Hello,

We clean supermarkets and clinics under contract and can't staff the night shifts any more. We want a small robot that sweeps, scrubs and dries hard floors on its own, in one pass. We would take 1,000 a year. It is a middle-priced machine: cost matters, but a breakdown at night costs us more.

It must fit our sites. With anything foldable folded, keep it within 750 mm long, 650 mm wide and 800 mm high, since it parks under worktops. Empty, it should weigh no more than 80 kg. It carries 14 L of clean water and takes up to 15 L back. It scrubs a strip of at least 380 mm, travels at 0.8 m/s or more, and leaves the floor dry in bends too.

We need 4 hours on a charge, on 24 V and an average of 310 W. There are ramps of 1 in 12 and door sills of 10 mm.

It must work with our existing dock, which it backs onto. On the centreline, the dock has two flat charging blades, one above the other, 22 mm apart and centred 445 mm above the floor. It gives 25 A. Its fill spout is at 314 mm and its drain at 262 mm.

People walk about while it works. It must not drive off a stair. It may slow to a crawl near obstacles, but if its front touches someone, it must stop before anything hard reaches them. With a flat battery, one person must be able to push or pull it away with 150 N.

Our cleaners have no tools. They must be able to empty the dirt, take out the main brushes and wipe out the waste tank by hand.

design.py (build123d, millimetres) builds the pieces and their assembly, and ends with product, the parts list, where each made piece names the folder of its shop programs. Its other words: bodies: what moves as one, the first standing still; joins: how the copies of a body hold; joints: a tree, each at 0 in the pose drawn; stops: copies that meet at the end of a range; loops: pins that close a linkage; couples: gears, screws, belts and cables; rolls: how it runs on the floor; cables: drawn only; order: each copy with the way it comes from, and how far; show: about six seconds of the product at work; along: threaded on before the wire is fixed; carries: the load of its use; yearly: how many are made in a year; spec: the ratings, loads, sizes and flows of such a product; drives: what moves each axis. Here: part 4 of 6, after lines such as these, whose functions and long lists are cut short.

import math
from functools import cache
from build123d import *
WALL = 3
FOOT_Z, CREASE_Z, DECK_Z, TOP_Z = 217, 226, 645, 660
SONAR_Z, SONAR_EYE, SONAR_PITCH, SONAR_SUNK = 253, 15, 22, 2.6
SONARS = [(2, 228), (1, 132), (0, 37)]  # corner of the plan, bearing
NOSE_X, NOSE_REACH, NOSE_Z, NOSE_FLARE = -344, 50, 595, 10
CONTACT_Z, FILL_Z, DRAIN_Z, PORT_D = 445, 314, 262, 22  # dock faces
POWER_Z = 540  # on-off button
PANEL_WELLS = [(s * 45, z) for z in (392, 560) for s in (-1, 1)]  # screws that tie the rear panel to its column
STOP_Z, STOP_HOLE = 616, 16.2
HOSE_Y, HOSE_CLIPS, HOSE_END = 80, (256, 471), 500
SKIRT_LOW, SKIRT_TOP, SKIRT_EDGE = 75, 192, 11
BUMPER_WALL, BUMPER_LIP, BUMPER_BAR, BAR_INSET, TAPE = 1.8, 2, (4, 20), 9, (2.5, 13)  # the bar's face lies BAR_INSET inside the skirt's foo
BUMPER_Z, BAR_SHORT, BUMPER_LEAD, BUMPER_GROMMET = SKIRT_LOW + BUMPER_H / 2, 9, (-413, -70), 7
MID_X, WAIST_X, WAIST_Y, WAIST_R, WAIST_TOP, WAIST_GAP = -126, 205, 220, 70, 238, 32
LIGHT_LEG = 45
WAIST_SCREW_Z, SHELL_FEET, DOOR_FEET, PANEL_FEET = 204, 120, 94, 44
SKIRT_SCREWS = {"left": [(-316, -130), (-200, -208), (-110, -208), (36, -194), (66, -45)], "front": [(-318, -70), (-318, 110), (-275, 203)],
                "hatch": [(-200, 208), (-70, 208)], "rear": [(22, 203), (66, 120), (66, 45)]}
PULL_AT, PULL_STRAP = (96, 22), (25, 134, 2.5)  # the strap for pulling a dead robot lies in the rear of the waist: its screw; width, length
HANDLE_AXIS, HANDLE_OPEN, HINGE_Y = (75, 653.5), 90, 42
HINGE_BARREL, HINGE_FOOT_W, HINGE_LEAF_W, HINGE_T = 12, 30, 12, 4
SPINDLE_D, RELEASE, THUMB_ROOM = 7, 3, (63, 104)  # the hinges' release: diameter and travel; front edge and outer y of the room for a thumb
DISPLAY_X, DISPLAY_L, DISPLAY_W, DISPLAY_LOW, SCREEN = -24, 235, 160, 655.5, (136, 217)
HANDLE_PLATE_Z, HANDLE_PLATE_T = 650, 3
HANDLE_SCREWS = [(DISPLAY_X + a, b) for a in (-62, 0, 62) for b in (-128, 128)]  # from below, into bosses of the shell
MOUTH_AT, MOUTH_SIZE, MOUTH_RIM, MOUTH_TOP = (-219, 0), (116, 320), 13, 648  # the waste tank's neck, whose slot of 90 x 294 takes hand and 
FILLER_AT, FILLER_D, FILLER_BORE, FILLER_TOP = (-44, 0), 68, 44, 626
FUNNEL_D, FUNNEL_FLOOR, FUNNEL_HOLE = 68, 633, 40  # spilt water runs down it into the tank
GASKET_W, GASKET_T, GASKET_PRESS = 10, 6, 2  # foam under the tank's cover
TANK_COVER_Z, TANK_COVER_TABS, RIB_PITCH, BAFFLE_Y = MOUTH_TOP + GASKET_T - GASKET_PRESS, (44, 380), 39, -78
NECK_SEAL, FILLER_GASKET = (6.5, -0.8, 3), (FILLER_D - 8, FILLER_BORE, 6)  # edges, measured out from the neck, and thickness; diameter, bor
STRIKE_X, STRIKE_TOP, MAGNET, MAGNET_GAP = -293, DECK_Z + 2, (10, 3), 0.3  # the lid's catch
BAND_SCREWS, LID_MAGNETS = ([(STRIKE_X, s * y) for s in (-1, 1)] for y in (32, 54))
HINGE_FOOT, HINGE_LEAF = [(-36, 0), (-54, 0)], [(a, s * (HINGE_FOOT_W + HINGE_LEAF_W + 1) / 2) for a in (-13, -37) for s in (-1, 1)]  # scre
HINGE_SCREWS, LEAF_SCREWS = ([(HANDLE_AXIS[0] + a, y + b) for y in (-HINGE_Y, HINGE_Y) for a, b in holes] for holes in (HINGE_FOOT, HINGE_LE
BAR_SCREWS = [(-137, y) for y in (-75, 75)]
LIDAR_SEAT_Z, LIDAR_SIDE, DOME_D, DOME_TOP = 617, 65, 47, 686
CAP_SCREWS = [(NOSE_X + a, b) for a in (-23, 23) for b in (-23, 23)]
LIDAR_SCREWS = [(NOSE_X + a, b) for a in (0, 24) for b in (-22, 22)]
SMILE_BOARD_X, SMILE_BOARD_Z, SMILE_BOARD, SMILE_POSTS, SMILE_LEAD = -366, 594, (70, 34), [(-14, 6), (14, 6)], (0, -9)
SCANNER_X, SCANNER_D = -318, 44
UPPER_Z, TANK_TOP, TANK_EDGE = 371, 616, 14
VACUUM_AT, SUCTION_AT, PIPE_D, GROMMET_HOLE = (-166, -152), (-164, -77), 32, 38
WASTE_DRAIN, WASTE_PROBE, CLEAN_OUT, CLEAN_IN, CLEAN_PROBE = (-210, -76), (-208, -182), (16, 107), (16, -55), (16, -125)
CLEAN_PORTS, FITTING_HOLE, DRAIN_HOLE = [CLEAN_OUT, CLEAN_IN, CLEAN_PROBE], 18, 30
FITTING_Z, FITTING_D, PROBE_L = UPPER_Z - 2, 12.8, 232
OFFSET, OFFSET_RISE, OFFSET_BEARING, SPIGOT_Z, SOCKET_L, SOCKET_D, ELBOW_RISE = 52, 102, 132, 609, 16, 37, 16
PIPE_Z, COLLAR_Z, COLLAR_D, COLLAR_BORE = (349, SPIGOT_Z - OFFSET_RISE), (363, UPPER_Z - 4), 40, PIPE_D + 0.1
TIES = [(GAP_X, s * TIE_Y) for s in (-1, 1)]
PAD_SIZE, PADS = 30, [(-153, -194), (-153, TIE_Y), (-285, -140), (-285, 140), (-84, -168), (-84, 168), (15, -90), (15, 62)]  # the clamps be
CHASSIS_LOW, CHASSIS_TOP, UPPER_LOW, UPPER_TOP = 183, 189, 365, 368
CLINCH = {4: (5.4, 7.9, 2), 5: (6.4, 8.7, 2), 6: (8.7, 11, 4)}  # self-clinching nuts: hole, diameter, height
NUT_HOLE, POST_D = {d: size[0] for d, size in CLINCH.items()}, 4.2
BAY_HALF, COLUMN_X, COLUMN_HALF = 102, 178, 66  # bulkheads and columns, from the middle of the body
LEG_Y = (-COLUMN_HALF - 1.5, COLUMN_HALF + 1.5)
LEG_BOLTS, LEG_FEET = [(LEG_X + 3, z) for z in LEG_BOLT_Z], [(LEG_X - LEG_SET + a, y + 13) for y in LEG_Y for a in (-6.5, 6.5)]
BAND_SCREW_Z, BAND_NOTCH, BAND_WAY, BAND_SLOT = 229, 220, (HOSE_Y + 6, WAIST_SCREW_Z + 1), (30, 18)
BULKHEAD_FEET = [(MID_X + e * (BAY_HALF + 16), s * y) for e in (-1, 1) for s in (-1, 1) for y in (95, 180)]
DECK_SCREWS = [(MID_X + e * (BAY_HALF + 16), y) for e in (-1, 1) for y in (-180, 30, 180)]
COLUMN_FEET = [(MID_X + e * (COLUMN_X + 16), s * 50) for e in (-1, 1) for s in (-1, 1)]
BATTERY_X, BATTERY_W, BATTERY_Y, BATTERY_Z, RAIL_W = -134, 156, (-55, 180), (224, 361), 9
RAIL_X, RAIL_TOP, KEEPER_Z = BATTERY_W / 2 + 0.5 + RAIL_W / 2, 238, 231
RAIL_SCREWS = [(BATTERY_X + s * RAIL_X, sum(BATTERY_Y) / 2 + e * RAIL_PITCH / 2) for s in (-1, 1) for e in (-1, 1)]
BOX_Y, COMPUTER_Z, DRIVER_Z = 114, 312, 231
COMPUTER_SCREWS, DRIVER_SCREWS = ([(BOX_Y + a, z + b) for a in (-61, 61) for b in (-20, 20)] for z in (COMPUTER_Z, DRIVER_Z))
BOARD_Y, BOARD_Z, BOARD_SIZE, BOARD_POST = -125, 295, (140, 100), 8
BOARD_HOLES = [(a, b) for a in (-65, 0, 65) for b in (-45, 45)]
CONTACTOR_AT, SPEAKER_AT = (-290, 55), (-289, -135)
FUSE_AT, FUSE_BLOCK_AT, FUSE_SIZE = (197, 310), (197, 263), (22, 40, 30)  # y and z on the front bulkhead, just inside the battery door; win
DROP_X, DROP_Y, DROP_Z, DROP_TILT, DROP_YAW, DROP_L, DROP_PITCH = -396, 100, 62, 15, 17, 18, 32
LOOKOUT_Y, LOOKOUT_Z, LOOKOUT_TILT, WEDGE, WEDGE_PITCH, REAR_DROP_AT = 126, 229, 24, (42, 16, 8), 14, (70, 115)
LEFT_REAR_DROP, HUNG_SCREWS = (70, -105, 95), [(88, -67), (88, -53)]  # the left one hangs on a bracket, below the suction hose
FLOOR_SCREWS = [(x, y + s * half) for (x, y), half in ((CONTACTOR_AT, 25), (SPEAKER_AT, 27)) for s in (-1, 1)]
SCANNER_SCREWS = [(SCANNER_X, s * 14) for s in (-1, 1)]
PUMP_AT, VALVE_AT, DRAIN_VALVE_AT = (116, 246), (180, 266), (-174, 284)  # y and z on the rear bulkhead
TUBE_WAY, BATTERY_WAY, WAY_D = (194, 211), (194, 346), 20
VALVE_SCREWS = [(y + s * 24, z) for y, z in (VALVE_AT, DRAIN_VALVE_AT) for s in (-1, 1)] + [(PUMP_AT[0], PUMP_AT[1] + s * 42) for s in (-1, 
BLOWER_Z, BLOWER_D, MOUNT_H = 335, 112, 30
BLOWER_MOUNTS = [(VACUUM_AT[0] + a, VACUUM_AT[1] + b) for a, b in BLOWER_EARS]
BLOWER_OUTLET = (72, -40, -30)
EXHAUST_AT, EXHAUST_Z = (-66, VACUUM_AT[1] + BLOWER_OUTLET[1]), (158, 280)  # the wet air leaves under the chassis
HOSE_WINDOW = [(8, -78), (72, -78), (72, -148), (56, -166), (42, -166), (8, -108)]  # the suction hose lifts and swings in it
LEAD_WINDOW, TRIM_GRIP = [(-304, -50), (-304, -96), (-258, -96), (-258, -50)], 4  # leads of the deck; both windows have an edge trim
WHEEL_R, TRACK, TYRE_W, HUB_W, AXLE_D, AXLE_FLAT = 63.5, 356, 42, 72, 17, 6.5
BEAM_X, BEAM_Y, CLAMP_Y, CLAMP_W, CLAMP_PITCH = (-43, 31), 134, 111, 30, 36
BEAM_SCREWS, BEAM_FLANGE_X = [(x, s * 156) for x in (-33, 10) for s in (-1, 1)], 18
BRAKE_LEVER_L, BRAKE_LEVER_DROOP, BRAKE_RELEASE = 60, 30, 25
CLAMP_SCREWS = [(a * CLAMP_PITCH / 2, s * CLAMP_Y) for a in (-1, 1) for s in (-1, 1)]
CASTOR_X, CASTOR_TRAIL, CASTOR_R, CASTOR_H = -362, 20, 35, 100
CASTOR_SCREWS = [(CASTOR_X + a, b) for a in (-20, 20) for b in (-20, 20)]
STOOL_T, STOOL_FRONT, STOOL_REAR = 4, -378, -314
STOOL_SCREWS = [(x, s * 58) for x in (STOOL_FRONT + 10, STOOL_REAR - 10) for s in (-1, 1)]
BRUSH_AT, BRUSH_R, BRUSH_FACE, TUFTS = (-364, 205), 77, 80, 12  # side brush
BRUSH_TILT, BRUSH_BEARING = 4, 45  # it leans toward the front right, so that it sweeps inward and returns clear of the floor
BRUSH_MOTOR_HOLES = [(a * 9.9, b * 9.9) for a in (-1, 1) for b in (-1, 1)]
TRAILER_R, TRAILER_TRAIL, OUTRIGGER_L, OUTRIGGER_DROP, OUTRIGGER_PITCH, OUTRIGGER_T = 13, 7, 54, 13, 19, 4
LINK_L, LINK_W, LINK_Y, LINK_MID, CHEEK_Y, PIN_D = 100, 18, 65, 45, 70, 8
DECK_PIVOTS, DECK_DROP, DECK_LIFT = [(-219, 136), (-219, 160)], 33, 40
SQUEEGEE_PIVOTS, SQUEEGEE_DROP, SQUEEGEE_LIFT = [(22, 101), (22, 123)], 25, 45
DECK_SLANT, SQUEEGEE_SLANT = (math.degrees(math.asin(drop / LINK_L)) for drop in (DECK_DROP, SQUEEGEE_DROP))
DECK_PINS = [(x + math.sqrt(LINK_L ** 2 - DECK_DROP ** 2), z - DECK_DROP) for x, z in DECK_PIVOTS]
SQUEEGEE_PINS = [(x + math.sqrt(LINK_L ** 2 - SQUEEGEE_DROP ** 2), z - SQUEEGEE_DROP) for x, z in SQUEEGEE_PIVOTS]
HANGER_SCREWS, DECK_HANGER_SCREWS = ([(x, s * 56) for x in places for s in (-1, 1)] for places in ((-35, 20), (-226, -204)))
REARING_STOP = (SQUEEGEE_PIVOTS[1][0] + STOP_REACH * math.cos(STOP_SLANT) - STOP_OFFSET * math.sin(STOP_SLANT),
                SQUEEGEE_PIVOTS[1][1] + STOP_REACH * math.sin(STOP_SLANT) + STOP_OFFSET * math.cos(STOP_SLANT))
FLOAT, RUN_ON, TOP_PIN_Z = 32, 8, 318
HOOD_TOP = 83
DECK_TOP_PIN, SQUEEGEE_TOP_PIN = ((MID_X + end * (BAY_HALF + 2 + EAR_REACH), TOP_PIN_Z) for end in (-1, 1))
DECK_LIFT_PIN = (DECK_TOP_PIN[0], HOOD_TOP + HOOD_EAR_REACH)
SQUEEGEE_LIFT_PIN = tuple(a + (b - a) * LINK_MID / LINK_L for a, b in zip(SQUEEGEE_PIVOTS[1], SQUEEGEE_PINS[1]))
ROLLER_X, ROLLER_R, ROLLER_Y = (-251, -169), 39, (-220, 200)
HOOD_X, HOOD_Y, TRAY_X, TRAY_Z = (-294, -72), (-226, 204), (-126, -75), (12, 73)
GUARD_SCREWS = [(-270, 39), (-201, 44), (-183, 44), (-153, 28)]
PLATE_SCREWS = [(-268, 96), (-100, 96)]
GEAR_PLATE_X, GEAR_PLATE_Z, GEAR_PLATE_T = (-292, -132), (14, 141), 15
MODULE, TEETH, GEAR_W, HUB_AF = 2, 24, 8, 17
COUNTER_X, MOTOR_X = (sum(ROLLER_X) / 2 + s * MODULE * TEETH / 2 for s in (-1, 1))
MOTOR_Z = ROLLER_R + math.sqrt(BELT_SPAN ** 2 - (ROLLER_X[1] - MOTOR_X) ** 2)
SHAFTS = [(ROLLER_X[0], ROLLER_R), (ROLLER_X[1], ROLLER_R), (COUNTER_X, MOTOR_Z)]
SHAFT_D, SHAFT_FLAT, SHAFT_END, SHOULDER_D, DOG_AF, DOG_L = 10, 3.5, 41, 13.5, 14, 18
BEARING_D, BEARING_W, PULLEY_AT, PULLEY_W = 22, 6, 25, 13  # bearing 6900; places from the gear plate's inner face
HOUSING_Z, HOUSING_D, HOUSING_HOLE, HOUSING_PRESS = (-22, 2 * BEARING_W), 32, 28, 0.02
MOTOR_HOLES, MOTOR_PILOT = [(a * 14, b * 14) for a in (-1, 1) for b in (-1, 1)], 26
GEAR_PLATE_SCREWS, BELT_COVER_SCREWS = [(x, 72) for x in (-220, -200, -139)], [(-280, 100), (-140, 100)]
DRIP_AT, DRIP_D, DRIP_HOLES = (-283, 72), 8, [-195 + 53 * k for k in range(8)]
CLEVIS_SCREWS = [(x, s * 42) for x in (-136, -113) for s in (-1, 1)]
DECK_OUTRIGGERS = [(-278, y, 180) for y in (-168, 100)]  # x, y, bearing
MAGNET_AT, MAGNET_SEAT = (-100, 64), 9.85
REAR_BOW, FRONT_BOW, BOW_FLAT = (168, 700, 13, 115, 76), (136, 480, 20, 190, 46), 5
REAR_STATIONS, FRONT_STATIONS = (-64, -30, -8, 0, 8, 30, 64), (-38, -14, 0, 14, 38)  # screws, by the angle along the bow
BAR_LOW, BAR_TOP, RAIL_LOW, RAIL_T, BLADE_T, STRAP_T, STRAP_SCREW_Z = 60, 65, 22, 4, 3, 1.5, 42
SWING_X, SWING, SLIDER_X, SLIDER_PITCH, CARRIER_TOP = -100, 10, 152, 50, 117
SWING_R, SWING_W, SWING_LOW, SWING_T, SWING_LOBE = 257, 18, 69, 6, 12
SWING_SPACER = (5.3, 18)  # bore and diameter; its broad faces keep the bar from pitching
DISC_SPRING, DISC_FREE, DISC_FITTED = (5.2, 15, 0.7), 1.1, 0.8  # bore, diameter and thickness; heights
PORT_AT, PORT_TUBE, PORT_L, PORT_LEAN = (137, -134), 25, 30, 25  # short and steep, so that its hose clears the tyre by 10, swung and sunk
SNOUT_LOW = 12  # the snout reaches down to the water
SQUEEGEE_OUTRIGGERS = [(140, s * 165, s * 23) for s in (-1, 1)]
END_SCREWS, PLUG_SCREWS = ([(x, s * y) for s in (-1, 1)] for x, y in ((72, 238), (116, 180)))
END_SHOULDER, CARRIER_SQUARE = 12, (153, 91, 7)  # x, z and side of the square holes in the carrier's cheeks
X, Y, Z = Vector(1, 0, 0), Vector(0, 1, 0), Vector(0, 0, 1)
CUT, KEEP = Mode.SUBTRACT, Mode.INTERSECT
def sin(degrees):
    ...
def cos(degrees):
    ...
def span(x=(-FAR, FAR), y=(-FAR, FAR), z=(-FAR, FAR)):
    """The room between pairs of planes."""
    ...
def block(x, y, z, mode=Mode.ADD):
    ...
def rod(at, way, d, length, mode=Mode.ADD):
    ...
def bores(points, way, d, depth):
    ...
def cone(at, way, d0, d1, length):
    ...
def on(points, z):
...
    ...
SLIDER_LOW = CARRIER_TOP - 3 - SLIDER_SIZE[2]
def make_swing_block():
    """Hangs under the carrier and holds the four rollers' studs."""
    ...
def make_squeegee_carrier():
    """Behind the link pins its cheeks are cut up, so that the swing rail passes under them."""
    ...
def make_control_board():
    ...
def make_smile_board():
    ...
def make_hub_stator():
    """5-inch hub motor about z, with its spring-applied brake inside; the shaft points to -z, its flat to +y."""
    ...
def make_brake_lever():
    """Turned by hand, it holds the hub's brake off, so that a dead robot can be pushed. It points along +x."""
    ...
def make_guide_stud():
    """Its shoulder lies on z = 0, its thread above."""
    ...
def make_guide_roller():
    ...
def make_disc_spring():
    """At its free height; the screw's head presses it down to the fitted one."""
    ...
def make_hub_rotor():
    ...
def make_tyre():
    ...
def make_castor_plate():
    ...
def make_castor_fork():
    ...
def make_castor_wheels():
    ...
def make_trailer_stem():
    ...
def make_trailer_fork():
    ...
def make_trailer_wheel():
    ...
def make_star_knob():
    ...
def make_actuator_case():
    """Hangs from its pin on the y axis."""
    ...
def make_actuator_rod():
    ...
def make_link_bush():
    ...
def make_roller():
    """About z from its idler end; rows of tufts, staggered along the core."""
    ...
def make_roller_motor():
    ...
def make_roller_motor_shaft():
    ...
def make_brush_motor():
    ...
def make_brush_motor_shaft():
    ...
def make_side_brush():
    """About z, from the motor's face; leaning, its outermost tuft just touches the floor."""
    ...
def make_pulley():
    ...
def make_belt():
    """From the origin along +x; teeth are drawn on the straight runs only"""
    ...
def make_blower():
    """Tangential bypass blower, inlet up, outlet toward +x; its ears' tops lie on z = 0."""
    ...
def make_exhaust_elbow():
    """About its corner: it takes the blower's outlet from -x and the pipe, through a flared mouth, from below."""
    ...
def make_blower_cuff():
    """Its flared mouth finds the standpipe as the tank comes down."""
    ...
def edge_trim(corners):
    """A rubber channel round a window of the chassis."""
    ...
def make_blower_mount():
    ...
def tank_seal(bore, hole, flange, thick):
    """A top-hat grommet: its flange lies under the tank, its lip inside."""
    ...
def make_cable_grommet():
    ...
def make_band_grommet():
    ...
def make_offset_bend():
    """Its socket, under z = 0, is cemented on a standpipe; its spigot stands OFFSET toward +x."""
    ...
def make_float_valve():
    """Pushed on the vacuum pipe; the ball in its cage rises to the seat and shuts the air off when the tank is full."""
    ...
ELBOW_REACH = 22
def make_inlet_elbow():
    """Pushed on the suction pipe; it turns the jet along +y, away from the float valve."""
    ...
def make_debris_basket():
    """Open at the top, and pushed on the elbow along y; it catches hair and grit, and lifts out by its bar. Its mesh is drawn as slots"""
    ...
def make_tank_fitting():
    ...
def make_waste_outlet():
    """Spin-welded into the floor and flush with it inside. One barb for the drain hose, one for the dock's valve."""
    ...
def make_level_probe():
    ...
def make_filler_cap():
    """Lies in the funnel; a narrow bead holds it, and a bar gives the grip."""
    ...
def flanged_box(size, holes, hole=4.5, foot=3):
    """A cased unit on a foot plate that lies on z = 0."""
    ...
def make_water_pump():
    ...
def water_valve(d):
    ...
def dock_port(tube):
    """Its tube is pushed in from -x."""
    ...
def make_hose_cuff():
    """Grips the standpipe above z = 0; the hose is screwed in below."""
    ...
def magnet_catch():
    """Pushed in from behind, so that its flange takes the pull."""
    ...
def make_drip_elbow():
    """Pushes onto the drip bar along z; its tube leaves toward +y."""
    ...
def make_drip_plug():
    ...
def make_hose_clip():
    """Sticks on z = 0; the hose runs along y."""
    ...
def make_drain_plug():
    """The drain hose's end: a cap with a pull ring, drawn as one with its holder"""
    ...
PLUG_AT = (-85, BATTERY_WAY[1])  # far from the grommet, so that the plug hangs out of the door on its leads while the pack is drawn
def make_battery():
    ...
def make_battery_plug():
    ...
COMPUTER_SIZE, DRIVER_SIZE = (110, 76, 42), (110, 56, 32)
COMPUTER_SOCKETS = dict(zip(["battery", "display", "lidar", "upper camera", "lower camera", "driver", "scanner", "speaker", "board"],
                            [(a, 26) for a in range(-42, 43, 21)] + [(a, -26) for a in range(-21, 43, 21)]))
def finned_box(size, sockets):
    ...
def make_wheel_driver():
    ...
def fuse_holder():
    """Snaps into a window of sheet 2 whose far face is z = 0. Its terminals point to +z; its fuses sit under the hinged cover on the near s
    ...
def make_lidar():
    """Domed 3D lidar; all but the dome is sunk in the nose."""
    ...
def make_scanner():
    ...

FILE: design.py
def make_camera():
    with BuildPart() as camera:
        with BuildSketch():
            SlotOverall(90, 25)
        extrude(amount=-25)
        bores([(x, 0, 0) for x in (-20, 20)], -Z, 7, 1.5)
        bores([(0, 0, 0)], -Z, 4, 1)
        bores([(s * 22.5, 0, -25) for s in (-1, 1)], Z, 3, 6)
    return camera.part


def make_sonar():
    with BuildPart() as sonar:
        with BuildSketch(Plane.XY.offset(-WALL)):
            SlotOverall(44, 20)
        extrude(amount=-13)
        for s in (-1, 1):
            rod((s * SONAR_PITCH / 2, 0, -WALL), Z, SONAR_EYE - 0.2, WALL + 1)
            add(cone((s * SONAR_PITCH / 2, 0, -1), Z, 6, 11, 2), mode=CUT)
    return sonar.part


def make_drop_sensor():
    with BuildPart() as sensor:
        add(flanged_box((16, 22, DROP_L), [(0, s * DROP_PITCH / 2) for s in (-1, 1)], 3.4, 2))
        bores([(0, y, DROP_L) for y in (-5, 5)], -Z, 6, 1)
    return sensor.part


def make_bumper_switch():
    """Its lead leaves from the back, through a moulded strain relief."""
    with BuildPart() as strip:
        add(bumper_strip(BAR_INSET - TAPE[0], BAR_INSET, TAPE[1], BAR_SHORT + 3))
        rod(bumper_lead().from_local_coords((3, 0, 0)), -bumper_lead().x_dir, BUMPER_GROMMET - 1.2, BUMPER_BAR[0] + 4)
    return strip.part


def make_waist_light():
    """About the centre of the band's corner, with a leg along the band's end."""
    with BuildPart() as light:
        with BuildSketch(Plane.XY.offset(-10)):
            Circle(WAIST_R + 6)
            Circle(WAIST_R, mode=CUT)
            Rectangle(100, 100, align=Align.MIN, mode=KEEP)
            with Locations((WAIST_R, 0)):
                Rectangle(6, LIGHT_LEG, align=(Align.MIN, Align.MAX))
        extrude(amount=20)
    return light.part


def make_display():
    with BuildPart() as display:
        with BuildSketch():
            RectangleRounded(DISPLAY_W - 7, DISPLAY_L - 7, 5)
        extrude(amount=5.5)
        with Locations((0, 0, 5.5)):  # the glass lies inside a bezel
            Box(*SCREEN, 2, mode=CUT)
    return display.part


def make_hinge_foot():
    """Locking hinge about y; this half is screwed to the column."""
    low, half, r = DECK_Z - HANDLE_AXIS[1], HINGE_FOOT_W / 2, HINGE_BARREL / 2
    with BuildPart() as foot:
        block((HINGE_FOOT[1][0] - 8, r), (-half, half), (low, low + HINGE_T))
        block((-r, r), (-half, half), (low, 0))
        rod((0, -half, 0), Y, HINGE_BARREL, HINGE_FOOT_W)
        bores([(0, -half, 0)], Y, SPINDLE_D + 0.06, HINGE_FOOT_W)
        bores(on(HINGE_FOOT, low), Z, 5.5, HINGE_T)
        add([cone(at, -Z, 11.4, 5.5, 2.95) for at in on(HINGE_FOOT, low + HINGE_T)], mode=CUT)
    return foot.part


def make_hinge_leaf():
    top, inner, r = HANDLE_PLATE_Z - HANDLE_AXIS[1], HINGE_FOOT_W / 2 + 0.5, HINGE_BARREL / 2
    with BuildPart() as leaf:
        for s in (-1, 1):
            rod((0, s * inner, 0), Y * s, HINGE_BARREL, HINGE_LEAF_W)
            block((HINGE_LEAF[-1][0] - 6, -1), (s * inner, s * (inner + HINGE_LEAF_W)), (top - HINGE_T, top))
            block((-r, -1), (s * inner, s * (inner + HINGE_LEAF_W)), (top - 1, 0))
        block((-r - 8, -r - 0.5), (-inner - 1, inner + 1), (top - 0.8, top))
        rod((0, -40, 0), Y, SPINDLE_D + 0.06, 80, CUT)
        bores(on(HINGE_LEAF, top), -Z, 4, HINGE_T)
    return leaf.part


def make_hinge_spindle():
    """Runs through both hinges, so that a thumb on either button frees both locks; a spring in each foot brings it back."""
    neck = HINGE_Y + HINGE_FOOT_W / 2 + 0.5 + HINGE_LEAF_W + RELEASE
    end = [(SPINDLE_D, neck), (HINGE_BARREL - 1, neck), (HINGE_BARREL - 1, neck + 3), (HINGE_BARREL - 3, neck + 4), (0, neck + 4)]
    with BuildPart() as spindle:
        turned([(d, -z) for d, z in end[::-1]] + end)
    return spindle.part


def make_switch_body():
    with BuildPart() as body:
        turned([(0, -30), (15, -30), (15, -14), (16, -14), (16, 0), (21, 0), (21, 3), (10.1, 3), (10.1, -12), (0, -12)])
    return body.part


def make_stop_button():
    with BuildPart() as button:
        turned([(0, -8), (10, -8), (10, 6), (26, 6), (26, 9), (20, 13), (0, 14.5)])
    return button.part


def make_power_button():
    with BuildPart() as button:
        turned([(0, -8), (10, -8), (10, 4), (9, 4.5), (0, 4.5)])
    return button.part


def make_charge_contacts():
    """Two sprung pairs of contacts for the dock's blades."""
    with BuildPart() as contacts:
        block((-37, 37), (-24, 24), (-WALL - 6, -WALL))
        block((-21.5, 21.5), (-21.5, 21.5), (-WALL - 22, 0))
        fillet(contacts.edges().filter_by(Axis.Z), 5)
        add([span((-16, 16), (y - 3, y + 3), (-20, 1)) for y in (-11, 11)], mode=CUT)
        bores([(s * 31, 0, -WALL) for s in (-1, 1)], -Z, 4, 6)
    return contacts.part


# ---------------------------------------------------------------- standard fasteners

@cache
def screw(standard, d, long):
    if standard == "THUMB":
        return thumb_screw(d, long)
    head = {"ISO7380": [(1.9 * d - 0.9 * (d == 6), 0), (1.9 * d - 0.9 * (d == 6), 0.1 * d), (1.5 * d, 0.35 * d), (0.85 * d, 0.55 * d)],
            "ISO4762": [(1.5 * d + 1, 0), (1.5 * d + 1, 0.9 * d), (1.35 * d + 1, d)],
            "ISO10642": [(d, -0.62 * d), (2.24 * d, 0)],
            "ISO7379": [(d + 1.5, 0), (d + 1.5, END_SHOULDER), (2 * d, END_SHOULDER), (2 * d, END_SHOULDER + 0.8 * d), (1.8 * d, END_SHOULDER + 0.9 * d)],
            "TAPPING": [(1.9 * d, 0), (1.9 * d, 0.48 * d), (1.24 * d, 0.83 * d)]}[standard]
    neck, tip = [] if standard == "ISO10642" else [(d, 0)], 0.8 * d if standard == "TAPPING" else 0.12 * d
    with BuildPart() as bolt:
        turned([(0, -long), (d - tip, -long), (d, tip - long), *neck, *head, (0, head[-1][1])])
        with BuildSketch(Plane.XY.offset(head[-1][1])):
            RegularPolygon((0.4 if standard == "ISO4762" else 0.31) * d, 6, major_radius=False)
        extrude(amount=-0.35 * d, mode=CUT)
    return bolt.part


def nut(d, flats, high):
    with BuildPart() as hexagon:
        with BuildSketch():
            RegularPolygon(flats / 2, 6, major_radius=False)
            Circle(d / 2, mode=CUT)
        extrude(amount=high)
    return hexagon.part


def e_clip(groove, d, t):
    """Open toward +x."""
    with BuildPart() as clip:
        with BuildSketch():
            Circle(d / 2)
            Circle(groove / 2, mode=CUT)
            Rectangle(d, 0.86 * groove, align=(Align.MIN, Align.CENTER), mode=CUT)
        extrude(amount=t)
    return clip.part


def clinch_nut(d):
    hole, body, high = CLINCH[d]
    with BuildPart() as insert:
        turned([(d, -0.9), (hole, -0.9), (hole, 0), (body, 0), (body, high), (d, high)])
    return insert.part


def make_lock_nut():
    with BuildPart() as locking:
        add(nut(5, 8, 4.7))
        turned([(5, 4.7), (7.5, 4.7), (6.4, 6.2), (5, 6.2)])
    return locking.part


def thumb_screw(d, long):
    with BuildPart() as bolt:
        turned([(0, -long), (d - 1, -long), (d, 0.5 - long), (d, 0), (3 * d, 0), (3 * d, 7), (0, 7)])
    return bolt.part


def plain_rod(d, z0, z1):
    with BuildPart() as pin:
        turned([(0, z0), (d - 1, z0), (d, z0 + 0.5), (d, z1 - 0.5), (d - 1, z1), (0, z1)])
    return pin.part


# ---------------------------------------------------------------- places

SIDES = (-1, 1)
FRONT_WALL, REAR_WALL = MID_X - BAY_HALF - 2, MID_X + BAY_HALF + 2
PLATE_OUT, PLATE_IN = HOOD_Y[1] + GEAR_PLATE_T, HOOD_Y[1]
MESH = 180 / TEETH


def axle(x, y, z, side=1):
    """Own z across the robot toward that side, own y up."""
    return Plane((x, y, z), x_dir=X * -side, z_dir=Y * side).location


def on_wall(x, y, z, end):
    """Own z along the robot toward that end, own y up."""
    return Plane((x, y, z), x_dir=Y * end, z_dir=X * end).location


def aimed(top, pin):
    return math.degrees(math.atan2(top[0] - pin[0], top[1] - pin[1]))


def stem_of(x, y, bearing):
    return x + OUTRIGGER_L * cos(bearing), y + OUTRIGGER_L * sin(bearing)


WHEELS = [axle(0, s * TRACK / 2, WHEEL_R, s) for s in SIDES]
TRAILERS = [stem_of(*at) for at in DECK_OUTRIGGERS + SQUEEGEE_OUTRIGGERS]
TRAILER_LEDGES = [HOOD_TOP - OUTRIGGER_DROP] * 2 + [BAR_TOP - OUTRIGGER_DROP] * 2
YOKES = [Pos(x, 0, z) * Rot(0, DECK_SLANT, 0) for x, z in DECK_PIVOTS] + [Pos(x, 0, z) * Rot(0, SQUEEGEE_SLANT, 0) for x, z in SQUEEGEE_PIVOTS]
ACTUATORS = [(DECK_TOP_PIN, DECK_LIFT_PIN), (SQUEEGEE_TOP_PIN, SQUEEGEE_LIFT_PIN)]
EAR_FEET = [Plane((FRONT_WALL, 0, DECK_TOP_PIN[1] + FLOAT / 2), x_dir=Z, z_dir=-X), Plane((REAR_WALL, 0, SQUEEGEE_TOP_PIN[1] + FLOAT / 2), x_dir=Z, z_dir=X)]
PINS = {"Link pin": DECK_PIVOTS + SQUEEGEE_PIVOTS + DECK_PINS + SQUEEGEE_PINS + [REARING_STOP], "Ear pin": [DECK_TOP_PIN, SQUEEGEE_TOP_PIN, DECK_LIFT_PIN], "Lift pin": [SQUEEGEE_LIFT_PIN]}
SPINDLES = [axle(x, PLATE_IN, z) * Rot(0, 0, MESH * (z == MOTOR_Z)) for x, z in SHAFTS] + [axle(MOTOR_X, PLATE_IN, MOTOR_Z)]  # front, rear, counter, motor
BEARINGS = [axle(x, PLATE_IN + y, z) for x, z in SHAFTS for y in (HOUSING_Z[0], HOUSING_Z[1] - BEARING_W)] + [axle(x, ROLLER_Y[0], ROLLER_R) for x in ROLLER_X]
BELTS = [Plane((x, PLATE_IN + PULLEY_AT + PULLEY_W / 2, ROLLER_R), x_dir=(top - x, 0, MOTOR_Z - ROLLER_R), z_dir=Y).location for x, top in zip(ROLLER_X, (COUNTER_X, MOTOR_X))]
PORT_WAY = Vector(-sin(PORT_LEAN), 0, cos(PORT_LEAN))
BRUSH_PLACE = brush_place()
BRAKE_LEVERS = [Plane((0, s * ((TRACK - HUB_W) / 2 - 2), WHEEL_R), x_dir=(cos(BRAKE_LEVER_DROOP), 0, -sin(BRAKE_LEVER_DROOP)), z_dir=Y * s).location for s in SIDES]
WEDGES = [Plane((MID_X - WAIST_X, s * LOOKOUT_Y, LOOKOUT_Z), x_dir=Z, z_dir=-X).location for s in SIDES]

DROP_FACES = [Plane(drop_place(s) * drop_face().location) for s in SIDES] + [Plane(at * wedge_face().location) for at in WEDGES] + [Plane((*REAR_DROP_AT, CHASSIS_LOW), x_dir=-X, z_dir=-Z), Plane(LEFT_REAR_DROP, x_dir=X, z_dir=-Z)]
FUSE, FUSE_BLOCK = (on_wall(FRONT_WALL, *at, -1) for at in (FUSE_AT, FUSE_BLOCK_AT))
OFFSETS = [Pos(*at, PIPE_Z[1]) * Rot(0, 0, OFFSET_BEARING) for at in (VACUUM_AT, SUCTION_AT)]
INTAKE, INLET = (Pos((at * Pos(OFFSET, 0, OFFSET_RISE)).position) for at in OFFSETS)
CONTROL_BOARD = on_wall(FRONT_WALL - BOARD_POST, BOARD_Y, BOARD_Z, -1)
SMILE_PLACE = on_wall(SMILE_BOARD_X, 0, SMILE_BOARD_Z, -1)
POSTS = [board * Pos(a, b) for board, holes in ((CONTROL_BOARD, BOARD_HOLES), (SMILE_PLACE, SMILE_POSTS)) for a, b in holes]
LIGHTS = [Plane((MID_X + e * (WAIST_X - WAIST_R), s * (WAIST_Y - WAIST_R), WAIST_SCREW_Z), x_dir=X * e, z_dir=Z * (e * s)).location for e in SIDES for s in SIDES]
PUMP, VALVE, DRAIN_VALVE = (on_wall(REAR_WALL, *at, 1) for at in (PUMP_AT, VALVE_AT, DRAIN_VALVE_AT))
COMPUTER, DRIVER = (on_wall(FRONT_WALL, BOX_Y, z, -1) for z in (COMPUTER_Z, DRIVER_Z))
ACTUATOR_CASES = [Pos(top[0], 0, top[1]) * Rot(0, aimed(top, pin), 0) for top, pin in ACTUATORS]
STOP_FACE, POWER_FACE = rear_face(0, STOP_Z), Plane(on_wall(rear_seat_x(POWER_Z), 0, POWER_Z, 1))
DOCK_PORTS = [on_wall(rear_seat_x(z), 0, z, 1) for z in (FILL_Z, DRAIN_Z)]


def heads(points, way):
    return [seat(at, way) for at in points]


def waist_heads(x, z, out):
    return [seat((MID_X + e * x, s * (WAIST_Y + out), z), Y * s) for s in SIDES for e in SIDES]


def strap_heads(bow, stations, out):
    return [seat(bow_point(bow, a, out, STRAP_SCREW_Z), bow_normal(a) * math.copysign(1, out)) for a in stations]


BUTTON, CAP, SUNK, TAPPING, THUMB, SHOULDER = "ISO7380", "ISO4762", "ISO10642", "TAPPING", "THUMB", "ISO7379"
# Screws of the running gear, the deck and the squeegee go in with thread locker
SCREWS = {  # name: standard, diameter, length, body, places
    "Bulkhead screw": (BUTTON, 5, 10, "frame", heads(on(BULKHEAD_FEET, CHASSIS_LOW), -Z)),
    "Rail screw": (BUTTON, 5, 14, "frame", heads(on(RAIL_SCREWS, CHASSIS_LOW), -Z)),
    "Keeper screw": (BUTTON, 4, 10, "frame", heads([(BATTERY_X + s * RAIL_X, BATTERY_Y[0] - 3, KEEPER_Z) for s in SIDES], -Y)),
    "Scanner screw": (BUTTON, 3, 10, "frame", heads(on(SCANNER_SCREWS, CHASSIS_LOW), -Z)),
    "Sensor screw": (BUTTON, 3, 6, "frame", [seat(face.from_local_coords((0, s * DROP_PITCH / 2, 2)), face.z_dir) for face in DROP_FACES for s in SIDES]),
    "Wedge screw": (BUTTON, 4, 8, "frame", [at * seat((0, s * WEDGE_PITCH / 2, -2), -Z) for at in WEDGES for s in SIDES]),
    "Stay screw": (BUTTON, 5, 8, "frame", heads(on(stay_screws(), CHASSIS_LOW - 3), -Z)),
    "Drop screw": (BUTTON, 4, 8, "frame", heads(on(drop_screws(), CHASSIS_LOW - 3), -Z)),
    "Hanger screw": (BUTTON, 5, 8, "frame", heads(on(HANGER_SCREWS + DECK_HANGER_SCREWS, CHASSIS_LOW - 3), -Z)),
    "Castor screw": (BUTTON, 5, 16, "frame", heads(on(CASTOR_SCREWS, CASTOR_H + STOOL_T), Z)),
    "Stool screw": (BUTTON, 5, 8, "frame", heads(on(STOOL_SCREWS, CHASSIS_LOW - STOOL_T), -Z)),
    "Brush arm screw": (BUTTON, 5, 8, "frame", heads(on(brush_arm_screws(), CHASSIS_LOW - 3), -Z)),
    "Brush motor screw": (BUTTON, 3, 8, "frame", [BRUSH_PLACE * seat(at, -Z) for at in on(BRUSH_MOTOR_HOLES, -3)]),
    "Brush screw": (BUTTON, 4, 12, "side brush", [BRUSH_PLACE * seat((0, 0, -25), -Z)]),
    "Clamp screw": (CAP, 8, 20, "frame", heads(on(CLAMP_SCREWS, WHEEL_R + AXLE_FLAT + 4), Z)),
    "Beam screw": (BUTTON, 6, 14, "frame", heads(on(BEAM_SCREWS, CHASSIS_TOP), Z)),
    "Ear screw": (BUTTON, 4, 8, "frame", [at for foot in EAR_FEET for at in heads(upright(ear_screws(foot.origin.Z), foot.offset(3).origin.X), foot.z_dir)]),
    "Box screw": (BUTTON, 4, 8, "frame", heads(upright(COMPUTER_SCREWS + DRIVER_SCREWS, FRONT_WALL - 3), -X)),
    "Floor screw": (BUTTON, 4, 8, "frame", heads(on(FLOOR_SCREWS, CHASSIS_TOP + 3), Z)),
    "Valve screw": (BUTTON, 4, 8, "frame", heads(upright(VALVE_SCREWS, REAR_WALL + 3), X)),
    "Board screw": (BUTTON, 3, 6, "frame", [at * Pos(0, 0, 1.6) for at in POSTS[:len(BOARD_HOLES)]]),
    "Smile screw": (BUTTON, 3, 6, "frame", [at * Pos(0, 0, 1.6) for at in POSTS[len(BOARD_HOLES):]]),
    "Skirt screw": (BUTTON, 4, 8, "frame", heads(on([at for screws in SKIRT_SCREWS.values() for at in screws], SKIRT_TOP), Z)),
    "Pull strap screw": (BUTTON, 5, 10, "frame", heads(on([PULL_AT], SKIRT_TOP + PULL_STRAP[2]), Z)),
    "Band screw": (BUTTON, 4, 6, "frame", waist_heads(SHELL_FEET, BAND_SCREW_Z, 0)),
    "Shell screw": (BUTTON, 4, 10, "frame", waist_heads(SHELL_FEET, WAIST_SCREW_Z, WALL)),
    "Door screw": (BUTTON, 4, 8, "frame", waist_heads(DOOR_FEET, WAIST_SCREW_Z, WALL)[2:]),
    "Panel screw": (BUTTON, 4, 8, "frame", [seat((MID_X + e * (WAIST_X + WALL), s * PANEL_FEET, WAIST_SCREW_Z), X * e) for e in SIDES for s in SIDES]),
    "Deck screw": (BUTTON, 4, 8, "frame", heads(on(DECK_SCREWS, UPPER_TOP), Z)),
    "Mount screw": (BUTTON, 4, 8, "frame", heads(on(BLOWER_MOUNTS, UPPER_TOP), Z)),
    "Blower screw": (BUTTON, 4, 12, "frame", heads(on(BLOWER_MOUNTS, BLOWER_Z - 6), -Z)),
    "Column screw": (BUTTON, 4, 8, "frame", heads(on(COLUMN_FEET[:2], UPPER_TOP + 2), Z)),
    "Post screw": (BUTTON, 4, 8, "frame", heads(on(COLUMN_FEET[2:], UPPER_TOP + 3), Z)),
    "Foot screw": (BUTTON, 5, 8, "frame", heads(on(LEG_FEET, CHASSIS_TOP + 3), Z)),
    "Leg screw": (BUTTON, 5, 10, "frame", [at for s in SIDES for at in heads(across(LEG_BOLTS, s * (COLUMN_HALF + 3)), Y * s)]),
    "Well screw": (BUTTON, 4, 8, "frame", heads(upright(PANEL_WELLS, MID_X + COLUMN_X + 2 * WALL), X)),
    "Tie screw": (BUTTON, 5, 16, "frame", heads(on(TIES, UPPER_LOW), -Z)),
    "Tank screw": (CAP, 5, 25, "frame", heads(on(TIES, TANK_TOP + 3), Z)),
    "Bracket screw": (BUTTON, 4, 6, "frame", heads(upright(CAMERA_BRACKET_SCREWS + SEAT_SCREWS, COLUMN_FACE + 2), X)),
    "Camera screw": (BUTTON, 3, 6, "frame", [seat(face.from_local_coords((s * 22.5, 0, -27)), -face.z_dir) for face in camera_places() for s in SIDES]),
    "Lidar screw": (BUTTON, 3, 6, "frame", heads(on(LIDAR_SCREWS, LIDAR_SEAT_Z - 2), -Z)),
    "Cap screw": (BUTTON, 3, 8, "frame", heads(on(CAP_SCREWS, TOP_Z), Z)),
    "Contact screw": (BUTTON, 4, 8, "frame", heads([(rear_seat_x(CONTACT_Z), s * 31, CONTACT_Z) for s in SIDES], X)),
    "Top screw": (BUTTON, 4, 10, "frame", heads(on(BAND_SCREWS, STRIKE_TOP), Z)),
    "Hinge screw": (SUNK, 5, 16, "frame", heads(on(HINGE_SCREWS, DECK_Z + HINGE_T - 0.1), Z)),
    "Bar screw": (TAPPING, 4.2, 22, "frame", heads(on(BAR_SCREWS, DECK_Z + 12), Z)),
    "Leaf screw": (BUTTON, 4, 6, "handle", heads(on(LEAF_SCREWS, HANDLE_PLATE_Z + HANDLE_PLATE_T), Z)),
    "Handle screw": (TAPPING, 2.9, 9.5, "handle", heads(on(HANDLE_SCREWS, HANDLE_PLATE_Z), -Z)),
    "Hood screw": (BUTTON, 4, 8, "deck", heads(on(CLEVIS_SCREWS + [(x, y) for y, x in ear_screws(DECK_LIFT_PIN[0])], HOOD_TOP + 3), Z)),
    "Deck outrigger screw": (BUTTON, 5, 10, "deck", heads(on(outrigger_screws(DECK_OUTRIGGERS), HOOD_TOP + OUTRIGGER_T), Z)),
    "Gear plate screw": (BUTTON, 4, 20, "deck", heads(across(GEAR_PLATE_SCREWS, PLATE_OUT), Y)),
    "Motor screw": (SUNK, 4, 20, "deck", heads([(MOTOR_X + a, PLATE_OUT - 0.1, MOTOR_Z + b) for a, b in MOTOR_HOLES], Y)),
    "Belt cover screw": (BUTTON, 4, 10, "deck", heads(across(BELT_COVER_SCREWS, PLATE_OUT + 2), Y)),
    "Side plate screw": (THUMB, 4, 10, "deck", heads(across(PLATE_SCREWS, HOOD_Y[0] - 2), -Y)),
    "Idler screw": (BUTTON, 5, 12, "deck", heads(across(SHAFTS[:2], HOOD_Y[0] - 2), -Y)),
    "Guard screw": (BUTTON, 4, 5, "deck", heads(across(GUARD_SCREWS, HOOD_Y[0] - 2), -Y)),
    "Outrigger screw": (BUTTON, 5, 8, "squeegee", heads(on(outrigger_screws(SQUEEGEE_OUTRIGGERS), BAR_TOP + OUTRIGGER_T), Z)),
    "Block screw": (BUTTON, 6, 16, "carrier", heads(on(SLIDER_SCREWS, CARRIER_TOP), Z)),
    "Swing screw": (BUTTON, 5, 16, "squeegee", heads(on(SWING_SCREWS, SWING_LOW + SWING_T + DISC_FITTED), Z)),
    "Rear strap screw": (BUTTON, 4, 10, "squeegee", strap_heads(REAR_BOW, REAR_STATIONS, BLADE_T + STRAP_T)),
    "Front strap screw": (BUTTON, 4, 10, "squeegee", strap_heads(FRONT_BOW, FRONT_STATIONS, -BLADE_T - STRAP_T - 0.03)),
    "End screw": (SHOULDER, 5, 9.5, "squeegee", heads(on(END_SCREWS, BAR_TOP), Z)),
    "Plug screw": (BUTTON, 3, 5, "squeegee", heads(on(PLUG_SCREWS, BAR_TOP), Z)),
}

WALLS, BANDS, HOOD = ["Front bulkhead-1", "Rear bulkhead-1"], ["Waist band-1", "Waist band-2"], ["Deck hood-1"]
CLINCHED = {  # screw: depth of the sheet's far face under its head, and the sheets that carry its nuts, in equal shares
    "Bulkhead screw": (8, WALLS), "Beam screw": (10, ["Axle beam-1"]), "Ear screw": (5, WALLS), "Box screw": (5, WALLS[:1]), "Valve screw": (5, WALLS[1:]), "Deck screw": (5, WALLS),
    "Band screw": (4, WALLS * 2), "Shell screw": (7, WALLS * 2), "Door screw": (5, BANDS[1:]), "Panel screw": (5, BANDS * 2), "Column screw": (5, ["Upper deck-1"]),
    "Post screw": (6, ["Upper deck-1"]), "Bracket screw": (4, ["Camera bracket-1", "Lidar seat-1"]), "Top screw": (7, ["Front column-1"]),
    "Hinge screw": (9.9, ["Rear column-1"]), "Leg screw": (6, ["Rear column-1"]), "Well screw": (6, ["Rear column-1"]),
    "Hood screw": (5, HOOD), "Deck outrigger screw": (OUTRIGGER_T + 2, HOOD), "Gear plate screw": (17, HOOD), "Side plate screw": (4, HOOD),
}
CLINCH_NUTS = {d: [(at * Pos(0, 0, -depth) * Rot(180, 0, 0), sheets[k * len(sheets) // len(SCREWS[name][-1])])
                   for name, (depth, sheets) in CLINCHED.items() if SCREWS[name][1] == d for k, at in enumerate(SCREWS[name][-1])] for d in CLINCH}


def clinch_nuts(d):
    return each(clinch_nut(d), [at for at, _ in CLINCH_NUTS[d]])


def screws(name):
    *size, _, places = SCREWS[name]
    return each(screw(*size), places)


def each(piece, places):
    return [at * piece for at in places]


def at_points(points):
    return [Pos(*at) for at in points]


def pin_places(name):
    return [axle(x, 0, z) for x, z in PINS[name]]


def clip_places(name):
    """Two to a pin, left then right; they open toward the rear, or toward the rear bulkhead."""
    return [Plane((x, s * PIN_GRIPS[name] / 2 + s * 0.02, z), x_dir=-X if (x, z) == SQUEEGEE_TOP_PIN else X, z_dir=Y * s).location for x, z in PINS[name] for s in SIDES]


if __name__ == "__main__":
    assembly = Compound(children=[
        Pos() * make_chassis_plate(),  # Chassis plate-1
        Pos() * edge_trim(HOSE_WINDOW),  # Hose trim-1
        Pos() * edge_trim(LEAD_WINDOW),  # Lead trim-1
        Pos() * make_front_bulkhead(),  # Front bulkhead-1
        Pos() * make_rear_bulkhead(),  # Rear bulkhead-1
        *each(make_cable_grommet(), [on_wall(FRONT_WALL + 1, *at, -1) for at in (BATTERY_WAY, TUBE_WAY)] + [on_wall(REAR_WALL - 1, *TUBE_WAY, 1)]),  # Cable grommet
        Pos() * make_upper_deck(),  # Upper deck-1
        Pos() * make_front_column(),  # Front column-1
        Pos() * make_rear_column(),  # Rear column-1
        *each(make_column_leg(), [Pos(0, y) for y in LEG_Y]),  # Column leg
        *each(make_waist_band(), [Pos(MID_X, 0) * Rot(0, 0, a) for a in (180, 0)]),  # Waist band
        *each(make_band_grommet(), [on_wall(MID_X + e * (WAIST_X - 1), s * BAND_WAY[0], BAND_WAY[1], e) for e in SIDES for s in SIDES]),  # Band grommet
        *each(make_battery_rail(), [Pos(BATTERY_X + s * RAIL_X, sum(BATTERY_Y) / 2) * Rot(0, 0, 90 + 90 * s) for s in SIDES]),  # Battery rail
        *each(make_battery_keeper(), [axle(BATTERY_X, y, KEEPER_Z, s) for y, s in zip(BATTERY_Y, SIDES)]),  # Battery keeper
        *each(thumb_screw(4, 10), [axle(BATTERY_X + s * RAIL_X, BATTERY_Y[1] + 3, KEEPER_Z) for s in SIDES]),  # Thumb screw
        Pos() * make_battery(),  # Battery-1
        Pos(PLUG_AT[0], BATTERY_Y[1], PLUG_AT[1]) * make_battery_plug(),  # Battery plug-1

        Pos() * make_axle_beam(),  # Axle beam-1
        *each(make_axle_clamp(), [Pos(0, s * CLAMP_Y) for s in SIDES]),  # Axle clamp
        *each(make_hub_stator(), WHEELS),  # Hub stator
        *each(make_hub_rotor(), WHEELS),  # Hub rotor
        *each(make_tyre(), WHEELS),  # Tyre
        *each(make_brake_lever(), BRAKE_LEVERS),  # Brake lever
        Pos() * make_castor_stool(),  # Castor stool-1
        Pos(CASTOR_X, 0) * make_castor_plate(),  # Castor plate-1
        Pos(CASTOR_X, 0) * make_castor_fork(),  # Castor fork-1
        *each(make_lock_nut(), heads(on(CASTOR_SCREWS, CASTOR_H - 3), -Z)),  # Castor nut
        axle(CASTOR_X + CASTOR_TRAIL, 0, CASTOR_R) * make_castor_wheels(),  # Castor wheels-1
        Pos(*BRUSH_AT, BRUSH_FACE) * Rot(0, 0, BRUSH_BEARING) * make_brush_arm(),  # Brush arm-1
        BRUSH_PLACE * Rot(0, 180, 0) * make_brush_motor(),  # Brush motor-1
        BRUSH_PLACE * Rot(0, 180, 0) * make_brush_motor_shaft(),  # Brush motor shaft-1
        BRUSH_PLACE * make_side_brush(),  # Side brush-1

        Pos() * make_link_hanger(),  # Link hanger-1
        Pos() * make_deck_hanger(),  # Deck hanger-1
        *each(make_link_yoke(), YOKES),  # Link yoke
        *each(make_link_brace(), YOKES),  # Link brace
        *each(make_link_bush(), [yoke * axle(x, s * (LINK_Y + 1.5), 0, s) for yoke in YOKES for s in SIDES for x in (0, LINK_L)]),  # Link bush
        *each(make_link_pin(), pin_places("Link pin")),  # Link pin
        *each(make_ear_pin(), pin_places("Ear pin")),  # Ear pin
        *each(make_lift_pin(), pin_places("Lift pin")),  # Lift pin
        *each(e_clip(6, 12, 0.7), [at for name in PINS for at in clip_places(name)]),  # Pin clip
        *each(make_slotted_ear(), [foot.location * Rot(0, 0, a) for foot in EAR_FEET for a in (0, 180)]),  # Slotted ear
        *each(make_actuator_ear(), [Pos(DECK_LIFT_PIN[0], 0, HOOD_TOP) * Rot(0, 0, a) for a in (0, 180)]),  # Actuator ear
        *each(make_actuator_case(), ACTUATOR_CASES),  # Actuator case
        *each(make_actuator_rod(), [Pos(pin[0], 0, pin[1]) * Rot(0, aimed(top, pin), 0) for top, pin in ACTUATORS]),  # Actuator rod

        Pos() * make_deck_hood(),  # Deck hood-1
        Pos() * make_deck_clevis(),  # Deck clevis-1
        Pos() * make_gear_plate(),  # Gear plate-1
        Pos() * make_side_plate(),  # Side plate-1
        Pos() * make_hair_guard(),  # Hair guard-1
        Pos() * make_belt_cover(),  # Belt cover-1
        *each(make_idler_pin(), [axle(x, HOOD_Y[0], ROLLER_R) for x in ROLLER_X]),  # Idler pin
        *each(make_roller(), [axle(x, ROLLER_Y[0], ROLLER_R) for x in ROLLER_X]),  # Roller
        *each(ring(SHAFT_D, 13.8, 0, BEARING_W), BEARINGS),  # Bearing inner ring
        *each(ring(13.9, BEARING_D, 0, BEARING_W), BEARINGS),  # Bearing outer ring
        *each(make_bearing_housing(), SPINDLES[:3]),  # Bearing housing
        *each(make_drive_stub(), SPINDLES[:3]),  # Drive stub
        SPINDLES[3] * make_roller_motor(),  # Roller motor-1
        SPINDLES[3] * make_roller_motor_shaft(),  # Roller motor shaft-1
        *each(ring(SHAFT_D + 0.2, SHOULDER_D, 2 * BEARING_W, PULLEY_AT), SPINDLES[:2]),  # Pulley spacer
        *each(make_spur_gear(), SPINDLES[2:]),  # Spur gear
        *each(make_gear_hub(), SPINDLES[2:]),  # Gear hub
        *each(make_pulley(), SPINDLES),  # Pulley
        *each(e_clip(8, 16, 1), [at * Pos(0, 0, STUB_GROOVE[1] + 0.02) * Rot(0, 0, 90) for at in SPINDLES]),  # Shaft clip
        *each(make_belt(), BELTS),  # Belt
        Pos() * make_debris_tray(),  # Debris tray-1
        axle(MAGNET_AT[0], TRAY_Y[1] - 2.8, MAGNET_AT[1]) * magnet_catch(),  # Tray magnet-1
        Pos(DRIP_AT[0], 0, DRIP_AT[1]) * make_drip_bar(),  # Drip bar-1

        axle(DRIP_AT[0], DRIP_Y[0], DRIP_AT[1], -1) * make_drip_plug(),  # Drip plug-1
        axle(DRIP_AT[0], DRIP_Y[1] - 10, DRIP_AT[1]) * make_drip_elbow(),  # Drip elbow-1

        *each(make_outrigger(), [Pos(x, y, z + OUTRIGGER_DROP) * Rot(0, 0, a) for (x, y, a), z in zip(DECK_OUTRIGGERS + SQUEEGEE_OUTRIGGERS, TRAILER_LEDGES)]),  # Outrigger
        *each(make_trailer_stem(), at_points(TRAILERS)),  # Trailer stem
        *each(make_trailer_fork(), at_points(TRAILERS)),  # Trailer fork
        *each(make_trailer_wheel(), [axle(x + TRAILER_TRAIL, y, TRAILER_R) for x, y in TRAILERS]),  # Trailer wheel
        *each(nut(8, 13, 4), [Pos(x, y, z - 4) for (x, y), z in zip(TRAILERS, TRAILER_LEDGES)]),  # Stem nut
        *each(make_star_knob(), at_points(on(TRAILERS[2:], TRAILER_LEDGES[2] + OUTRIGGER_T))),  # Star knob
        Pos() * make_squeegee_carrier(),  # Squeegee carrier-1
        Pos(SLIDER_X, 0, SLIDER_LOW) * make_swing_block(),  # Swing block-1
        *each(make_guide_stud(), at_points(on(GUIDES, SLIDER_LOW))),  # Guide stud
        *each(make_guide_roller(), at_points(on(GUIDES, SLIDER_LOW))),  # Guide roller
        Pos() * make_swing_rail(),  # Swing rail-1
        *each(ring(*SWING_SPACER, BAR_TOP, SWING_LOW), at_points(SWING_SCREWS)),  # Swing spacer
        *each(make_disc_spring(), at_points(on(SWING_SCREWS, SWING_LOW + SWING_T))),  # Disc spring
        Pos() * make_squeegee_plate(),  # Squeegee plate-1
        Pos() * make_rear_rail(),  # Rear rail-1
        Pos() * make_rear_blade(),  # Rear blade-1
        Pos() * make_rear_strap(),  # Rear strap-1
        Pos() * make_front_rail(),  # Front rail-1
        Pos() * make_front_blade(),  # Front blade-1
        Pos() * make_front_strap(),  # Front strap-1
        Pos(*PORT_AT, BAR_TOP) * Rot(0, -PORT_LEAN, 0) * make_suction_port(),  # Suction port-1
        Pos(*PORT_AT, SNOUT_LOW) * make_suction_snout(),  # Suction snout-1

        Pos() * make_waste_tank(),  # Waste tank-1
        Pos() * make_clean_tank(),  # Clean tank-1
        *each(make_tank_pad(), at_points(on(PADS, UPPER_TOP))),  # Tank pad
        *each(make_tie_rod(), at_points(on(TIES, UPPER_TOP))),  # Tie rod
        *each(make_tank_clamp(), at_points(on(TIES, TANK_TOP))),  # Tank clamp
        *each(tank_seal(PIPE_D - 1, GROMMET_HOLE, 46, 4), at_points(on([VACUUM_AT, SUCTION_AT], UPPER_Z) + on([EXHAUST_AT], CHASSIS_LOW))),  # Pipe grommet
        *each(tank_seal(FITTING_D - 0.8, FITTING_HOLE, 24, UPPER_Z - FITTING_Z), at_points(on([WASTE_PROBE, *CLEAN_PORTS], UPPER_Z))),  # Fitting grommet
        *each(make_standpipe(), at_points(on([VACUUM_AT, SUCTION_AT], PIPE_Z[0]))),  # Standpipe
        *each(make_pipe_collar(), at_points(on([VACUUM_AT, SUCTION_AT], COLLAR_Z[0]))),  # Pipe collar
        Pos(*SUCTION_AT, PIPE_Z[0]) * make_hose_cuff(),  # Hose cuff-1
        *each(make_offset_bend(), OFFSETS),  # Offset bend
        INTAKE * Rot(0, 0, 180) * make_float_valve(),  # Float valve-1
        INLET * make_inlet_elbow(),  # Inlet elbow-1
        INLET * Pos(0, ELBOW_REACH, ELBOW_RISE) * make_debris_basket(),  # Debris basket-1
        Pos(*WASTE_DRAIN, UPPER_Z) * make_waste_outlet(),  # Waste outlet-1
        *each(make_tank_fitting(), at_points(on([CLEAN_OUT, CLEAN_IN], FITTING_Z))),  # Tank fitting
        *each(make_level_probe(), at_points(on([WASTE_PROBE, CLEAN_PROBE], FITTING_Z))),  # Level probe
        Pos(*FILLER_AT, FILLER_TOP) * make_filler_gasket(),  # Filler gasket-1
        Pos(*FILLER_AT, FUNNEL_FLOOR) * make_filler_cap(),  # Filler cap-1
        Pos(*MOUTH_AT, DECK_Z - WALL - NECK_SEAL[2]) * make_neck_seal(),  # Neck seal-1
        Pos(*MOUTH_AT) * make_tank_cover(),  # Tank cover-1
        Pos(*MOUTH_AT, TANK_COVER_Z - GASKET_T) * make_lid_gasket(),  # Lid gasket-1
        Pos(*VACUUM_AT, BLOWER_Z) * make_blower(),  # Blower-1
        *each(make_blower_mount(), at_points(on(BLOWER_MOUNTS, BLOWER_Z))),  # Blower mount
        Pos(*VACUUM_AT, BLOWER_Z) * make_blower_cuff(),  # Blower cuff-1
        Pos(*EXHAUST_AT, BLOWER_Z + BLOWER_OUTLET[2]) * make_exhaust_elbow(),  # Exhaust elbow-1
        Pos(*EXHAUST_AT, EXHAUST_Z[0]) * make_exhaust_pipe(),  # Exhaust pipe-1
        Pos(*EXHAUST_AT, MUFFLER_Z[0]) * make_muffler(),  # Muffler-1
        PUMP * make_water_pump(),  # Water pump-1
        VALVE * water_valve(7),  # Water valve-1
        DRAIN_VALVE * water_valve(13),  # Drain valve-1

        COMPUTER * finned_box(COMPUTER_SIZE, COMPUTER_SOCKETS),  # Computer-1
        DRIVER * make_wheel_driver(),  # Wheel driver-1
        CONTROL_BOARD * make_control_board(),  # Control board-1
        SMILE_PLACE * make_smile_board(),  # Smile board-1
        *each(ring(3, POST_D, 0, BOARD_POST + 2), [at * Pos(0, 0, -BOARD_POST - 2) for at in POSTS]),  # Board post
        FUSE * fuse_holder(),  # Main fuse-1
        FUSE_BLOCK * fuse_holder(),  # Fuse block-1
        Pos(*CONTACTOR_AT, CHASSIS_TOP) * flanged_box((36, 38, 44), [(0, -25), (0, 25)]),  # Contactor-1
        Pos(*SPEAKER_AT, CHASSIS_TOP) * flanged_box((40, 42, 22), [(0, -27), (0, 27)]),  # Speaker-1
        Pos(SCANNER_X, 0, CHASSIS_TOP) * make_scanner(),  # Scanner-1
        *each(make_drop_bracket(), [drop_place(s) for s in SIDES]),  # Drop bracket
        Pos() * make_rear_drop_bracket(),  # Rear drop bracket-1
        *each(make_sensor_wedge(), WEDGES),  # Sensor wedge
        *each(make_drop_sensor(), [face.location for face in DROP_FACES]),  # Drop sensor
        Pos() * make_camera_bracket(),  # Camera bracket-1
        *each(make_camera(), [face.location for face in camera_places()]),  # Camera
        Pos() * make_lidar_seat(),  # Lidar seat-1
        Pos(NOSE_X, 0, LIDAR_SEAT_Z) * make_lidar(),  # Lidar-1
        *each(make_sonar(), [sonar_face(*at).location for at in SONARS]),  # Sonar
        *each(make_waist_light(), LIGHTS),  # Waist light
        STOP_FACE.location * make_switch_body(),  # Stop switch-1
        STOP_FACE.location * make_stop_button(),  # Stop button-1
        POWER_FACE.location * make_switch_body(),  # Power switch-1
        POWER_FACE.location * make_power_button(),  # Power button-1
        *each(nut(16, 19, 3), [STOP_FACE.offset(-WALL - 3.1).location, POWER_FACE.offset(-WALL - 3).location]),  # Switch nut
        on_wall(rear_seat_x(CONTACT_Z), 0, CONTACT_Z, 1) * make_charge_contacts(),  # Charge contacts-1
        DOCK_PORTS[0] * dock_port(8),  # Fill port-1
        DOCK_PORTS[1] * dock_port(14),  # Drain port-1
        *each(nut(PORT_D, 27, 5), [at * Pos(0, 0, -WALL - 5) for at in DOCK_PORTS]),  # Port nut
        *each(make_hose_clip(), [rear_face(HOSE_Y, z).location for z in HOSE_CLIPS]),  # Hose clip
        rear_face(HOSE_Y, HOSE_END).location * make_drain_plug(),  # Drain plug-1
